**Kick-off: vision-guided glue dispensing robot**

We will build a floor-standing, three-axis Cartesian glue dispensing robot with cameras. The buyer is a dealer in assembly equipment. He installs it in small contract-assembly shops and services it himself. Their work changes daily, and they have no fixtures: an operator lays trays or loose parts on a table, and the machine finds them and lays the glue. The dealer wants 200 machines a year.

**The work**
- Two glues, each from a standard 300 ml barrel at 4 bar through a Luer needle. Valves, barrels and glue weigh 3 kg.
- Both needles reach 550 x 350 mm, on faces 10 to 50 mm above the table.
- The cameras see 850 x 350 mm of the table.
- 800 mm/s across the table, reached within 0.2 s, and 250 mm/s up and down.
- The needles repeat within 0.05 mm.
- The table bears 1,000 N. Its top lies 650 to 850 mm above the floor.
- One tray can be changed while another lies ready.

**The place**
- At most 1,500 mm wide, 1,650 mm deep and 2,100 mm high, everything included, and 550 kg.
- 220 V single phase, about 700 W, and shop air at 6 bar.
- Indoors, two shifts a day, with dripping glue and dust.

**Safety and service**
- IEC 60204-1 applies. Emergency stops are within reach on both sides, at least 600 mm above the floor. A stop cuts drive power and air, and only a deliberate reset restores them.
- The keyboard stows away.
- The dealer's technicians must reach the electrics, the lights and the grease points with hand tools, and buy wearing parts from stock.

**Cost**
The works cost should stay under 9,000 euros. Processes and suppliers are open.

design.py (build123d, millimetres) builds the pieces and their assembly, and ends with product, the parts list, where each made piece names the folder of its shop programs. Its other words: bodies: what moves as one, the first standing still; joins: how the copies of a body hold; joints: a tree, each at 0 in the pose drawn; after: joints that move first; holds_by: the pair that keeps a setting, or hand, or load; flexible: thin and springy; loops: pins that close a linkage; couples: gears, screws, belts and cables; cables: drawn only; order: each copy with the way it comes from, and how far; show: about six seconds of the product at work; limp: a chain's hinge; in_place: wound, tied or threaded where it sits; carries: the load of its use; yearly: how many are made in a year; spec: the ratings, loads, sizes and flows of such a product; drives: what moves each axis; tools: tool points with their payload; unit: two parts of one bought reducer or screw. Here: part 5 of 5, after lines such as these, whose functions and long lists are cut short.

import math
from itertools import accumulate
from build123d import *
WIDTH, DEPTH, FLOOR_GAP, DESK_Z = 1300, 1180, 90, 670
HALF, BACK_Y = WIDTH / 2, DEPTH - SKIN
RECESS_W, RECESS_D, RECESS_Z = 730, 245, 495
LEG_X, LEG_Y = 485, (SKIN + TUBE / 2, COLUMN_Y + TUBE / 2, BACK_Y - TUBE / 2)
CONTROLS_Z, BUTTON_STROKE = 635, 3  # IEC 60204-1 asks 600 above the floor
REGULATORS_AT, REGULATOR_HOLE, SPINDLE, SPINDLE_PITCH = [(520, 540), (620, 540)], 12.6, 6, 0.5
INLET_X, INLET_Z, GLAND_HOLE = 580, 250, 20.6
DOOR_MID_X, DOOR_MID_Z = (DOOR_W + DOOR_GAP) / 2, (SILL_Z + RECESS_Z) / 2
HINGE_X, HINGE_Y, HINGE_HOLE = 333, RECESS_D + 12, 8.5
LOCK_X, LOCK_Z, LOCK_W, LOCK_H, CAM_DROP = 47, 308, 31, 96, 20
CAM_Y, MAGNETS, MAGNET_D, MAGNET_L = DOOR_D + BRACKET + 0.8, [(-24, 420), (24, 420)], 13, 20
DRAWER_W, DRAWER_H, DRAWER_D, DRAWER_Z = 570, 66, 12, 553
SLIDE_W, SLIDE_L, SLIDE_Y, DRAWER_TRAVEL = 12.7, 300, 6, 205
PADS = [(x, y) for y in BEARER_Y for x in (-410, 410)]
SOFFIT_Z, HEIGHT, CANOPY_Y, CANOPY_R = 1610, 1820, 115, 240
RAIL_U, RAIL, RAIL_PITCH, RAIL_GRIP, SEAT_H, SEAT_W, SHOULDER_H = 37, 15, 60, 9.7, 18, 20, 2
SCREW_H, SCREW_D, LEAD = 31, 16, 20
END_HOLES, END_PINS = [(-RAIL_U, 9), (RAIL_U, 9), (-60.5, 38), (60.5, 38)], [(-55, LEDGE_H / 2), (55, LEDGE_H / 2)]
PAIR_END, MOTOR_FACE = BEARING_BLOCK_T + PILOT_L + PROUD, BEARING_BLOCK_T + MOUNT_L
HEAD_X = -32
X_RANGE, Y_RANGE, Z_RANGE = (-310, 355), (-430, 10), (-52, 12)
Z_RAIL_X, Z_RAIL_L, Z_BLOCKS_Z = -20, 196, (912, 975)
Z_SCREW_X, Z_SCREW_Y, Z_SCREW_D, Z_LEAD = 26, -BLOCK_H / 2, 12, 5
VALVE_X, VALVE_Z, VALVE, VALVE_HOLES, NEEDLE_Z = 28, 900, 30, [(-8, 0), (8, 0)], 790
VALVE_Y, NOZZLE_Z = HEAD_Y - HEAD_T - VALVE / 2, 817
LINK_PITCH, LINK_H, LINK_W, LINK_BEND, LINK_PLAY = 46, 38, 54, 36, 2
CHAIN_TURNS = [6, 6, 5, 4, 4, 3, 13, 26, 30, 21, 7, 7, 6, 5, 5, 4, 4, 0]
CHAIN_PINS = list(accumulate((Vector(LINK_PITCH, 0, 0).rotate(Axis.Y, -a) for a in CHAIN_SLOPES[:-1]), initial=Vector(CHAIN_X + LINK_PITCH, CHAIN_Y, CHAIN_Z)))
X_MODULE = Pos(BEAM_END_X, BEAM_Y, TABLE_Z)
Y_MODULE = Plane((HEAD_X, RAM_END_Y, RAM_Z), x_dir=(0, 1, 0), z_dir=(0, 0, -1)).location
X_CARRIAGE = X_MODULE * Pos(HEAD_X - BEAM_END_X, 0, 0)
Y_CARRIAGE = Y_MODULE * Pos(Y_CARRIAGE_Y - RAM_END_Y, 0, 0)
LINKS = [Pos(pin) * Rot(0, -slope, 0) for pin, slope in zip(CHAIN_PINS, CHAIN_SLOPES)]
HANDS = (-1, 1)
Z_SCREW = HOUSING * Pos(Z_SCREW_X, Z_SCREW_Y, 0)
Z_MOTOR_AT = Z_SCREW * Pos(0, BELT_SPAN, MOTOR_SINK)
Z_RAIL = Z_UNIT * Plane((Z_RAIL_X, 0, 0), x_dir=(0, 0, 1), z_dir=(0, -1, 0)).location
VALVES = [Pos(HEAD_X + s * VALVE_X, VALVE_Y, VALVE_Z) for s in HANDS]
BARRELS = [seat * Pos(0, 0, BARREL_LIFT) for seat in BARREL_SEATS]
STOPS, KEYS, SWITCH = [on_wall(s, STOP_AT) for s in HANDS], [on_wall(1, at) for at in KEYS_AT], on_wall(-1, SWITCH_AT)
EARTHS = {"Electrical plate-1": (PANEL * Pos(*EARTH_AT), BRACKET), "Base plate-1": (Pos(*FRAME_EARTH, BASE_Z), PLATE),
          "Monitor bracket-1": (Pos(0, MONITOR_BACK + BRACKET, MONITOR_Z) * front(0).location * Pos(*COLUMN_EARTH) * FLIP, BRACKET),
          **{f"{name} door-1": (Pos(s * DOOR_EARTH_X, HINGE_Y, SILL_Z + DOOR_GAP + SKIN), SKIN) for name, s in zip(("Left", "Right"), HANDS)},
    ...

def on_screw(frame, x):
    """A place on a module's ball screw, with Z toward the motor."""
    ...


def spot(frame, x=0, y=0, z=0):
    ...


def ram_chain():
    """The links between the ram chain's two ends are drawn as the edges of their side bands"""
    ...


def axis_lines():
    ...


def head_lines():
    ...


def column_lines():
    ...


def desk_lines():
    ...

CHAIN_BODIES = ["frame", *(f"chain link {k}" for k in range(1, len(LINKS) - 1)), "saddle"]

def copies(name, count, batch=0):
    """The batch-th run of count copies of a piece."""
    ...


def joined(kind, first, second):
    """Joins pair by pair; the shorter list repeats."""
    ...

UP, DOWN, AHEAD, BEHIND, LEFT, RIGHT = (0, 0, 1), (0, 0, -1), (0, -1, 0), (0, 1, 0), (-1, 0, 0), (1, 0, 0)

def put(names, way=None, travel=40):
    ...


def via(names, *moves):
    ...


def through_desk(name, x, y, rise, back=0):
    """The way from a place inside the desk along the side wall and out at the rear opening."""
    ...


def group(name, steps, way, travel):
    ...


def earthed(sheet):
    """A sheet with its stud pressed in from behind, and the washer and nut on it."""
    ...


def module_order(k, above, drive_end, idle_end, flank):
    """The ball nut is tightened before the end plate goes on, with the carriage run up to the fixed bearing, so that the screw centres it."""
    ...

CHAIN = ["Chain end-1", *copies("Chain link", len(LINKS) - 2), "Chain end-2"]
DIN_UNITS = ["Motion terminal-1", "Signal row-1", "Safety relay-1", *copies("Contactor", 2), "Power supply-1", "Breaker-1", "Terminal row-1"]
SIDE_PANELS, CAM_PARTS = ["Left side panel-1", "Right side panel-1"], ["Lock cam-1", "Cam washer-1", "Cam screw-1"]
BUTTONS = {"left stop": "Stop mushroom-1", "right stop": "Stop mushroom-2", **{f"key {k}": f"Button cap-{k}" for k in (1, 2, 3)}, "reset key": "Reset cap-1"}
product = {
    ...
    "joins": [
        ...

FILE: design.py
        *joined("weld", copies("Column foot", 2), copies("Front post", 2) + copies("Rear post", 2)), *joined("weld", copies("Canopy arm", 2), copies("Front post", 2) + copies("Rear post", 2)),
        *(j for tie in copies("Canopy tie", 3) for j in joined("weld", tie, copies("Canopy arm", 2))),
        *joined("weld", "Monitor bracket-1", copies("Front post", 2)), *joined("weld", "Column shell-1", [*copies("Front post", 2), *copies("Rear post", 2), *copies("Canopy cheek", 2), "Soffit-1"]),
        *joined("weld", "Fascia-1", ["Soffit-1", *copies("Canopy arm", 2), *copies("Canopy cheek", 2)]),
        *joined("weld", copies("Side cover", 2), copies("Outer cheek", 2) + copies("Inner cheek", 2)),
        *joined("weld", "Hood wall-1", ["Lower back panel-1", *copies("Hood plate", 2)]), *joined("weld", "Lower back panel-1", copies("Hood plate", 2)),
        *joined("press", copies("Hinge nut", 2), "Door sill-1"), *joined("press", copies("Hinge nut", 2, 1), "Recess liner-1"), *joined("press", copies("Air unit nut", 2), "Right side panel-1"),
        *joined("press", copies("Light nut", 6), "LED tray-1"), *joined("press", copies("Hatch nut", 4), "Upper back panel-1"),
        *joined("press", copies("Side cover nut", 4), [f"Cover angle-{k}" for k in (1, 1, 2, 2)]), *joined("press", copies("Standoff", 4) + copies("Unit nut", 11), "Electrical plate-1"),
        *joined("press", copies("Earth stud", len(EARTHS)), list(EARTHS)), *joined("press", copies("Trough nut", 2), "Chain trough-1"), *joined("press", copies("Mullion nut", 2), "Mullion-1"),
        # Rivet nuts are set after coating; the bead that they form behind the wall is left out
        *joined("crimp", copies("Frame rivet nut", 8), ["Tie-3", "Rear rail-1"]), *joined("crimp", copies("Frame rivet nut", 4, 2), copies("Tie", 2)), *joined("crimp", copies("Tie rivet nut", 4), "Canopy tie-3"),
        *joined("crimp", copies("Post rivet nut", 5) + copies("Post rivet nut", 2, 5), "Rear post-1"), *joined("crimp", copies("Post rivet nut", 5, 1), "Rear post-2"),
        *joined("crimp", copies("Arm rivet nut", 3), "Canopy arm-1"), *joined("crimp", copies("Arm rivet nut", 3, 1), "Canopy arm-2"),
        *joined("press", copies("Dowel", 2), "Carriage-1"), *joined("press", copies("Dowel", 2, 1), "Carriage-2"),
        *joined("press", copies("Block dowel", 8), [f"{name}-{k}" for k in (1, 2) for name in ("Bearing block", "End plate") for _ in END_PINS]),
        *joined("press", copies("Z dowel", 2), "End plate-2"), *joined("press", copies("Z dowel", 2, 1), "Belt housing-1"),
        # The idlers' inner rings sit on k5 journals, drawn at the nominal size; their outer rings slide in the end plates
        *joined("press", copies("Idler bearing inner", 2), ["X ball screw-1", "Y ball screw-1"]), *joined("snap", copies("Circlip", 2), ["X ball screw-1", "Y ball screw-1"]),
        *joined("press", copies("Needle", 2), ["Needle valve body-1", "Micro valve body-1"]),  # Luer locks, drawn as plain seats
        *joined("press", copies("Feed tube", 2), ["Needle valve body-1", "Micro valve body-1", *copies("Outlet fitting", 2)]),  # push-in collets
        *joined("clamp", copies("Coupling", 2), ["X ball screw-1", "Y ball screw-1", *copies("Servo rotor", 2)]),
        *joined("press", copies("Piston", 2), copies("Barrel", 2)),  # a wiper fit that slides down as the glue goes
        *joined("glue", copies("Display window", 2), copies("Pressure display", 2)), *joined("glue", copies("Stop sleeve", 2), copies("Stop bolt", 2)),  # both by their makers
        *joined("snap", DIN_UNITS, "DIN rail-1"), *joined("snap", copies("Grommet", 4), ["Desk top-1"] * 3 + ["Trough outlet-1"]), *joined("snap", copies("Filter fan", 2), copies("Service panel", 2)),
        *joined("snap", copies("Pressure display", 2), "Column shell-1"), *joined("snap", ["Door lock-1", "Drawer pull-1"], ["Right door-1", "Drawer front-1"]),
        *joined("glue", copies("LED bar", 6), "LED tray-1"), *joined("rests", "Keyboard-1", "Drawer tray-1"),
    ],
    "joints": [
        {"name": "X", "type": "slide", "on": "frame", "moves": "saddle", "at": spot(X_CARRIAGE, z=SCREW_H), "axis": RIGHT, "range": X_RANGE},
        {"name": "Y", "type": "slide", "on": "saddle", "moves": "ram", "at": spot(Y_CARRIAGE, z=SCREW_H), "axis": BEHIND, "range": Y_RANGE},
        {"name": "Z", "type": "slide", "on": "ram", "moves": "head", "at": spot(Z_RAIL, sum(Z_BLOCKS_Z) / 2, 0, RAIL / 2), "axis": UP, "range": Z_RANGE},
        {"name": "X screw", "type": "hinge", "on": "frame", "moves": "X shaft", "at": spot(on_screw(X_MODULE, PAIR_END)), "axis": RIGHT},
        {"name": "Y screw", "type": "hinge", "on": "ram", "moves": "Y shaft", "at": spot(on_screw(Y_MODULE, PAIR_END)), "axis": BEHIND},
        {"name": "Z screw", "type": "hinge", "on": "ram", "moves": "Z shaft", "at": spot(Z_SCREW), "axis": UP},
        {"name": "Z rotor", "type": "hinge", "on": "ram", "moves": "Z motor shaft", "at": spot(Z_MOTOR_AT), "axis": UP},
        # The doors swing free up to the recess walls; a magnet holds each one shut
        {"name": "left door", "type": "hinge", "on": "frame", "moves": "left door", "at": (-HINGE_X, HINGE_Y, DOOR_MID_Z), "axis": DOWN, "range": (0, 94), "holds_by": "hand",
         "after": {"lock": 90, "right door": 94}},
        {"name": "right door", "type": "hinge", "on": "frame", "moves": "right door", "at": (HINGE_X, HINGE_Y, DOOR_MID_Z), "axis": UP, "range": (0, 94), "holds_by": "hand", "after": {"lock": 90}},
        {"name": "lock", "type": "hinge", "on": "right door", "moves": "cam", "at": (LOCK_X, RECESS_D, LOCK_Z - CAM_DROP), "axis": AHEAD, "range": (0, 90), "holds_by": ["Lock barrel-1", "Door lock-1"]},
        {"name": "drawer", "type": "slide", "on": "frame", "moves": "drawer", "at": (0, SLIDE_Y, DRAWER_Z), "axis": AHEAD, "range": (0, DRAWER_TRAVEL)},
        # The springs, latches and detents inside the bought controls are left out
        *({"name": body, "type": "slide", "on": "frame", "moves": body, "at": spot(at), "axis": -Plane(at).z_dir, "range": (0, BUTTON_STROKE)} for body, at in zip(BUTTONS, STOPS + KEYS)),
        {"name": "main switch", "type": "hinge", "on": "frame", "moves": "main switch", "at": spot(SWITCH), "axis": RIGHT, "range": (0, 90), "holds_by": ["Switch handle-1", "Main switch-1"]},
        *({"name": f"regulator {k}", "type": "screw", "on": "frame", "moves": f"regulator {k}", "at": (HALF, *at), "axis": LEFT, "pitch": SPINDLE_PITCH, "range": (0, 3600),
           "holds_by": [f"Regulator knob-{k}", f"Regulator-{k}"]} for k, at in enumerate(REGULATORS_AT, 1)),
        *({"name": f"chain pin {k + 1}", "type": "hinge", "on": CHAIN_BODIES[k], "moves": CHAIN_BODIES[k + 1], "at": CHAIN_PINS[k + 1], "axis": BEHIND,
           "range": (-turn - LINK_PLAY, LINK_BEND - turn), "limp": k > 0} for k, turn in enumerate(CHAIN_TURNS[:-1])),
    ],
    "loops": [{"between": CHAIN_BODIES[-2:], "at": CHAIN_PINS[-1], "axis": BEHIND}],
    "couples": [
        {"follows": "X screw", "drive": "X", "ratio": -360 / LEAD, "between": ["X ball screw-1", "Ball nut-1"], "unit": True},
        {"follows": "Y screw", "drive": "Y", "ratio": 360 / LEAD, "between": ["Y ball screw-1", "Ball nut-2"], "unit": True},
        {"follows": "Z screw", "drive": "Z", "ratio": -360 / Z_LEAD, "between": ["Z ball screw-1", "Z ball nut-1"], "unit": True},
        {"follows": "Z rotor", "drive": "Z screw", "between": ["Motor pulley-1", "Screw pulley-1"], "belt": "Belt-1"},
    ],
    # Thrust = motor torque x 2 pi / lead x 0.9, and x 0.95 for the belt; the peak is three times that
    "drives": [
        {"joint": "X", "by": ["Servo motor-1", "Servo rotor-1"], "rated": 355, "peak": 1070, "speed": 800},
        {"joint": "Y", "by": ["Servo motor-2", "Servo rotor-2"], "rated": 355, "peak": 1070, "speed": 800},
        {"joint": "Z", "by": ["Z motor-1", "Z rotor-1"], "rated": 340, "peak": 1020, "speed": 250, "brake": True},
    ],
    "tools": [{"on": "Needle-1", "at": (HEAD_X - VALVE_X, VALVE_Y, NEEDLE_Z), "payload_kg": 3}],
    # 220 V AC, 10 A: cord, gland, main switch, breaker, filter, terminal row; from there the computer, the monitor, the power supply and two contactors in series.
    # Earth runs from the terminal row to a stud on the plate, frame, column, roof, upper back panel, hatch, hood and chain mast, and on each door, service panel and side cover.
    # The axes have it through their motors' cables.
    # 220 V AC, 6 A, behind the contactors: three servo drives. Each feeds its motor by one cable (4 x 0.5 mm2, for Z with a brake pair) and reads its encoder by another; the motion terminal sends it pulses.
    # 24 V DC, 6.5 A, from the power supply: motion terminal, signal row (sensors, 0.1 A), safety relay with both coils and the dump valve (0.6 A), two fans (0.25 A) and the output board (3 A).
    # The output board switches the light (2.5 A) and both solenoid valves (0.1 A each, by the signal row, the grey ram cable and the junction box) for the motion card.
    # It switches the Z brake (0.3 A, through the safety relay and the Z motor cable) for the Z drive's brake output, so the brake lifts only while that drive holds the head.
    # The motion terminal reads the X sensors, three keys and both pressure switches directly, and the three Y and two Z sensors through the junction box and the signal row.
    # Either stop button opens both channels of the safety relay, which drops both contactors, the Z brake and the dump valve; its signal contact trips the card's emergency input, which clears the outputs.
    # The relay pulls in again only at the reset key, whose loop runs through both contactors' mirror contacts, so a welded contactor bars the restart.
    # Air, 6 bar: air unit, dump valve; then one regulator and pressure switch for each barrel, and one line to both solenoid valves. The lines to the ram pass both drag chains
    # Lacing, cable ties, ring lugs and the mains plug are left out
    "cables": axis_lines() + head_lines() + column_lines() + desk_lines() + ram_chain(),
    "order": [
        *earthed("Base plate-1"), put(copies("Foot bush", 4), DOWN), put(copies("Leg", 6), UP), put(copies("Side rail", 2) + copies("Short rail", 2), UP, 600),
        put("Tie-1", UP, 600), put(["Tie-2", "Tie-3"], UP, 600), put([*copies("Cross rail", 2), "Rear rail-1"], UP), put(copies("Side rail", 2, 1) + copies("Short rail", 2, 1), UP, 60),
        put(copies("Table bearer", 2), UP, 60), put(copies("Bolt sleeve", 4) + copies("Column bush", 4), UP, 60), put(copies("Table pad", 4), UP),
        *group("trough", [put("Chain trough-1"), put(copies("Trough nut", 2), DOWN), put("Trough end-1", LEFT), put("Trough outlet-1", RIGHT)], UP, 100),
        *group("sill", [put("Door sill-1"), put(copies("Hinge nut", 2), DOWN, 60)], AHEAD, 300), *group("liner", [put("Recess liner-1"), put(copies("Hinge nut", 2, 1), UP)], AHEAD, 300),
        put(copies("Door jamb", 2), AHEAD, 300), *group("mullion", [put("Mullion-1"), put(copies("Mullion nut", 2), BEHIND)], AHEAD, 300), put(copies("Slide hanger", 2), AHEAD, 300),
        put("Left side panel-1", LEFT, 160), *group("right side", [put("Right side panel-1"), put(copies("Air unit nut", 2), AHEAD)], RIGHT, 160), put("Desk top-1", UP, 600),
        *(step for k, inward in enumerate((RIGHT, LEFT)) for step in group(f"cover angle {k + 1}", [put(f"Cover angle-{k + 1}"), put(copies("Side cover nut", 2, k), inward)], UP, 40)),
        *(step for k in range(1, 5) for step in group(f"foot {k}", [put([f"Levelling foot-{k}", f"Foot pad-{k}"]), put(f"Foot nut-{k}", UP, 80)], DOWN, 70)),
        put(copies("Frame rivet nut", 12), BEHIND, 300), put(copies("Grommet", 3), UP), put("Grommet-4", RIGHT), put(copies("Gland", 2), BEHIND), *(through_desk(f"Gland nut-{k + 1}", s * INLET_X, BACK_Y, 0, -70) for k, s in enumerate(HANDS)),
        put("Air unit-1", BEHIND), put(copies("Air unit screw", 2), BEHIND, 100),
        *(put([fixed, cap], tuple(Plane(at).z_dir), 60) for fixed, cap, at in zip(copies("Emergency stop button", 2) + copies("Push button", 4), BUTTONS.values(), STOPS + KEYS)),
        put(["Main switch-1", "Switch handle-1"], LEFT, 60),
        *(via(ring, -70 * Plane(at).z_dir, (0, 0, -70), (0, LEG_Y[2] - 50 - spot(at).Y, 0), -180 * Plane(at).z_dir, (0, 200, 0)) for ring, at in zip(copies("Button ring", 7), [*STOPS, *KEYS, SWITCH])),
        via(copies("Regulator", 2), (-260, 0, 0), (0, 0, -150), (0, 800, 0)), put(copies("Regulator nut", 2), RIGHT), put(copies("Regulator knob", 2), RIGHT),
        # The table's bolts are handed in at the door opening, and driven straight up
        put("Granite table-1", UP),
        *(via(f"{name}-{k}", (0, 0, -240), (0, 340 - y, 0), (-x / 2, 0, 0), (0, -400, 0)) for name in ("Table washer", "Table bolt") for k, (x, y) in enumerate(PADS, 1)),
        *(via(names, (0, 0, 70), (0, -800, 0)) for names in ("Computer-1", copies("Floor screw", 4))),
        *(via(names, (0, 0, 80), (-200, 0, 0), (0, 300, 0)) for names in ("Dump valve-1", copies("Floor screw", 2, 2))),
        *group("electrical plate", [
            *earthed("Electrical plate-1"), put(copies("Standoff", 4) + copies("Unit nut", 11), AHEAD), put(["Output board-1", "DIN rail-1", "Mains filter-1", *copies("Servo drive", 3)], BEHIND),
            put(copies("Unit screw", 11) + copies("Board screw", 4), BEHIND, 160), put(DIN_UNITS, BEHIND, 160)], BEHIND, 300),
        put(copies("Plate screw", 4), BEHIND, 300), put(copies("Table fence", 4), UP), put(copies("Fence screw", 8), UP),
        put("X beam-1", UP), put(copies("Beam bolt", 8), UP, 60), *module_order(0, UP, RIGHT, LEFT, BEHIND),
        put(copies("Dowel", 2), UP), put("Saddle-1", UP), put(copies("Saddle screw", 4), UP),
        *group("Y module", [put("Y ram-1"), *module_order(1, DOWN, BEHIND, AHEAD, RIGHT), put(copies("Dowel", 2, 1), DOWN)], UP, 40), put(copies("Ear screw", 4), UP, 90),
        put(["Cable clamp-1", "Junction box-1", "Ram chain end-2"], UP), put(copies("Clamp screw", 2) + copies("Junction screw", 2) + copies("Ram chain screw", 2, 1), UP), put(copies("Z dowel", 2), AHEAD),
        put("Z base-1", AHEAD), put(copies("Z base screw", 4), AHEAD), put("Z guide rail-1", AHEAD), put(copies("Z rail screw", 4), AHEAD), put(copies("Guide block", 2, 4), UP, 150),
        *group("Z drive", [
            put("Belt housing-1"), put(copies("Z dowel", 2, 1), DOWN), put(["Z bearing outer-1", "Z bearing inner-1"], DOWN), put("Z retainer-1", DOWN), put(copies("Z retainer screw", 4), DOWN),
            *group("Z screw", [put(["Z ball screw-1", "Z ball nut-1"]), put("Nut block-1", DOWN, 120), put(copies("Z nut screw", 2), UP, 90)], DOWN, 50),
            put("Z locknut-1", UP), put(["Z motor-1", "Z rotor-1"], DOWN, 50), put(copies("Z motor screw", 4), DOWN, 120), put(copies("Z motor washer", 4), UP), put(copies("Z motor nut", 4), UP),
            put(copies("P clip", 2), BEHIND), put(copies("P clip screw", 2), BEHIND), put("Motor pulley-1", UP)], UP, 160),
        # The belt comes down with the screw pulley and slides onto the motor pulley's open end; the motor is then drawn back in its slots
        put(copies("Housing screw", 3), UP, 60), *group("belt", [put("Screw pulley-1"), {"put": ["Belt-1"], "in_place": "wound"}], UP, 40),
        put(copies("Set screw", 2), RIGHT, 60), put("Belt lid-1", UP), put(copies("Lid screw", 4), UP),
        *(put([f"Stop bolt-{k}", f"Stop sleeve-{k}"], AHEAD, 50) for k in (1, 2)), put(copies("Limit sensor", 2, 3), AHEAD, 50), put(copies("Sensor screw", 2, 3), AHEAD, 50),
        put("Head plate-1", AHEAD), put(copies("Head screw", 8) + copies("Nut block screw", 3), AHEAD), put(copies("Grease nipple", 2, 4), LEFT),
        *(step for k, (name, way) in enumerate((("Left", LEFT), ("Right", RIGHT))) for step in group(f"{name.lower()} barrel seat", [
            put(f"{name} barrel bracket-1"), put(f"Outlet fitting-{k + 1}", DOWN), put(copies("Outlet screw", 2, k), DOWN), put(f"Neck seal-{k + 1}", UP, 200)], way, 60)),
        put(copies("Barrel bracket screw", 4), AHEAD, 80),
        put(["Guide bar-1", *copies("Solenoid valve", 2)], AHEAD, 80), put(copies("Guide bar screw", 2) + copies("Solenoid screw", 4), AHEAD, 80),
        *group("jack bar", [put("Jack bar-1"), put(copies("Jack screw", 2), DOWN), put(copies("Jack locknut", 2), DOWN)], AHEAD, 80), put(copies("Jack bar screw", 2), AHEAD, 80),
        *group("left valve", [put(["Needle valve actuator-1", "Needle valve body-1"]), put("Air elbow-1", AHEAD), put("Valve plate-1", BEHIND), put(copies("Valve screw", 2), BEHIND)], AHEAD, 80),
        *group("right valve", [put(["Micro valve frame-1", "Micro valve body-1", "Micro valve knob-1"]), put("Valve plate-2", BEHIND), put(copies("Valve screw", 2, 1), BEHIND)], AHEAD, 80),
        put(copies("Valve plate washer", 4), AHEAD, 80), put(copies("Valve plate screw", 4), AHEAD, 80), put(copies("Needle", 2), DOWN, 15),
        # The feed tubes are bent by hand and pushed into their collets
        *(step for k in (1, 2) for step in group(f"barrel {k}", [put([f"Barrel-{k}", f"Piston-{k}"]), put(f"Cap seal-{k}", UP), put(f"Barrel cap-{k}", UP)], UP, 200)),
        {"put": copies("Feed tube", 2), "in_place": "threaded"},
        *group("mast", earthed("Chain mast-1"), UP, 260), put(copies("Mast screw", 2), RIGHT), put("Ram chain end-1", UP), put(copies("Ram chain screw", 2), UP),
        put(copies("Chain end", 2), UP, 100), put(copies("Chain screw", 2), UP, 150), put(copies("Chain screw", 2, 1), Plane(LINKS[-1]).z_dir),
        # Each link's cheeks spring over the pins of the one before; the cable clamp and P clips are tightened only once the lines are laid
        *({"put": [link], "in_place": "opened"} for link in CHAIN[1:-1]),
        *group("column", [
            put("Column foot-1"), put(["Front post-1", "Rear post-1"], UP), put("Canopy arm-1", UP), put(copies("Canopy tie", 3), RIGHT), put("Canopy arm-2", RIGHT),
            put(["Front post-2", "Rear post-2"], DOWN), put("Column foot-2", DOWN), *group("monitor bracket", earthed("Monitor bracket-1"), RIGHT, 1300), put("Column shell-1", AHEAD, 950), put("Soffit-1", AHEAD, 700),
            put("Fascia-1", AHEAD, 800), put("Canopy cheek-1", LEFT), put("Canopy cheek-2", RIGHT),
            put(copies("Post rivet nut", 10), BEHIND), put(copies("Post rivet nut", 2, 5), RIGHT), put(copies("Arm rivet nut", 6), UP), put(copies("Tie rivet nut", 4), AHEAD)], UP, 500),
        put(copies("Column washer", 4), UP), put(copies("Column bolt", 4), UP, 90),
        put("Wiring duct-1", RIGHT, 60), put(copies("Duct screw", 2), RIGHT, 70),
        *group("light", [put("LED tray-1"), put(copies("Light nut", 6), UP, 70), put(copies("LED bar", 6), DOWN, 70)], BEHIND, 1100),
        put("Diffuser-1", DOWN, 20), put(copies("Light washer", 6), DOWN), put(copies("Light screw", 6), DOWN),
        *(step for k in (1, 2) for step in ({"group": f"camera {k}", "steps": [put(f"Camera bracket-{k}"), put(f"Camera-{k}", LEFT), put(copies("Camera screw", 3, k - 1), RIGHT)]},
                                            via(f"@camera {k}", (0, -5, 0), (0, 0, 200)))),
        put(copies("Camera bracket screw", 4), AHEAD), put(copies("Lens", 2), DOWN, 60), *group("roof", earthed("Roof-1"), UP, 40), put(copies("Roof screw", 6), UP),
        put("Monitor-1", AHEAD, 80), put(copies("Monitor screw", 4), BEHIND), *(put([f"Pressure display-{k}", f"Display window-{k}"], AHEAD) for k in (1, 2)),
        *(step for k, out, inward in ((1, LEFT, RIGHT), (2, RIGHT, LEFT)) for step in group(f"side cover {k}", [
            *earthed(f"Outer cheek-{k}"), put(f"Side cover-{k}", inward), put(f"Inner cheek-{k}", inward)], UP, 150)),
        put(copies("Side cover screw", 2), LEFT), put(copies("Side cover screw", 2, 1), RIGHT),
        *group("hood", [*earthed("Hood wall-1"), put("Lower back panel-1", AHEAD), put("Hood plate-1", DOWN, 140), put("Hood plate-2", UP)], BEHIND, 290),
        *group("upper back", [*earthed("Upper back panel-1"), put(copies("Hatch nut", 4), AHEAD)], BEHIND, 40), put(copies("Back screw", 10), BEHIND),
        *group("hatch", earthed("Hatch-1"), BEHIND, 40), put(copies("Hatch screw", 4), BEHIND),
        *group("drawer", [put("Drawer tray-1"), put("Drawer front-1", AHEAD), put("Drawer pull-1", AHEAD), put(["Drawer slide-1", "Drawer runner-1"], LEFT), put(["Drawer slide-2", "Drawer runner-2"], RIGHT),
                          put(copies("Thread-locked runner screw", 2), RIGHT), put(copies("Thread-locked runner screw", 2, 1), LEFT), put("Keyboard-1", UP, 60),
                          put("Slide bar-1", LEFT), put("Slide bar-2", RIGHT), put(copies("Slide screw", 2), LEFT), put(copies("Slide screw", 2, 1), RIGHT)], AHEAD, 320),
        put(copies("Slide bar screw", 4), DOWN, 60),
        *(step for k in (1, 2) for step in group(f"magnet {k}", [put(f"Door magnet-{k}"), put(f"Magnet locknut-{k}", BEHIND)], AHEAD, 40)), put(copies("Hinge washer", 2), UP),
        *group("left door", earthed("Left door-1"), AHEAD, 300), *group("right door", earthed("Right door-1"), AHEAD, 300),
        *(through_desk(name, s * HINGE_X, HINGE_Y, rise, 150) for name, s, rise in zip(copies("Hinge screw", 4), HANDS * 2, (40, 40, -40, -40))),
        put(["Door lock-1", "Lock barrel-1"], AHEAD), *(through_desk(name, LOCK_X, RECESS_D + CAM_Y, 0, 40) for name in CAM_PARTS),
        *(step for k in (1, 2) for step in group(f"service panel {k}", earthed(f"Service panel-{k}"), BEHIND, 40)), put(copies("Service screw", 8), BEHIND), put(copies("Filter fan", 2), BEHIND, 60),
    ],
    "show": [
        {"light": True, "seconds": 0.6}, {"move": {"X": X_RANGE[0], "Y": -330}, "seconds": 0.8}, {"move": {"Z": -46}, "seconds": 0.4},
        *({"move": {"X": x, "Y": y}, "seconds": 0.35} for x, y in ((-170, -330), (-170, -200), (X_RANGE[0], -200), (X_RANGE[0], -330))),
        {"move": {"Z": -10}, "seconds": 0.3}, {"move": {"X": X_RANGE[1], "Y": -380}, "seconds": 1.3}, {"move": {"Z": -46}, "seconds": 0.3}, {"move": {"X": 140, "Y": -180}, "seconds": 0.7},
        {"move": {"Z": 0}, "seconds": 0.4}, {"move": {"X": 0, "Y": 0}, "seconds": 0.7},
    ],
    "carries": [{"on": ["Granite table-1"], "newtons": 1000}],
    "spec": {"size": [WIDTH, None, HEIGHT], "grams": 450000, "volts": 220, "watts": 700,
             "flows": [{"of": "glue", "bar": 4, "in": spot(b, z=20), "out": spot(v, z=NEEDLE_Z - VALVE_Z + 1)} for b, v in zip(BARRELS, VALVES)]},
}
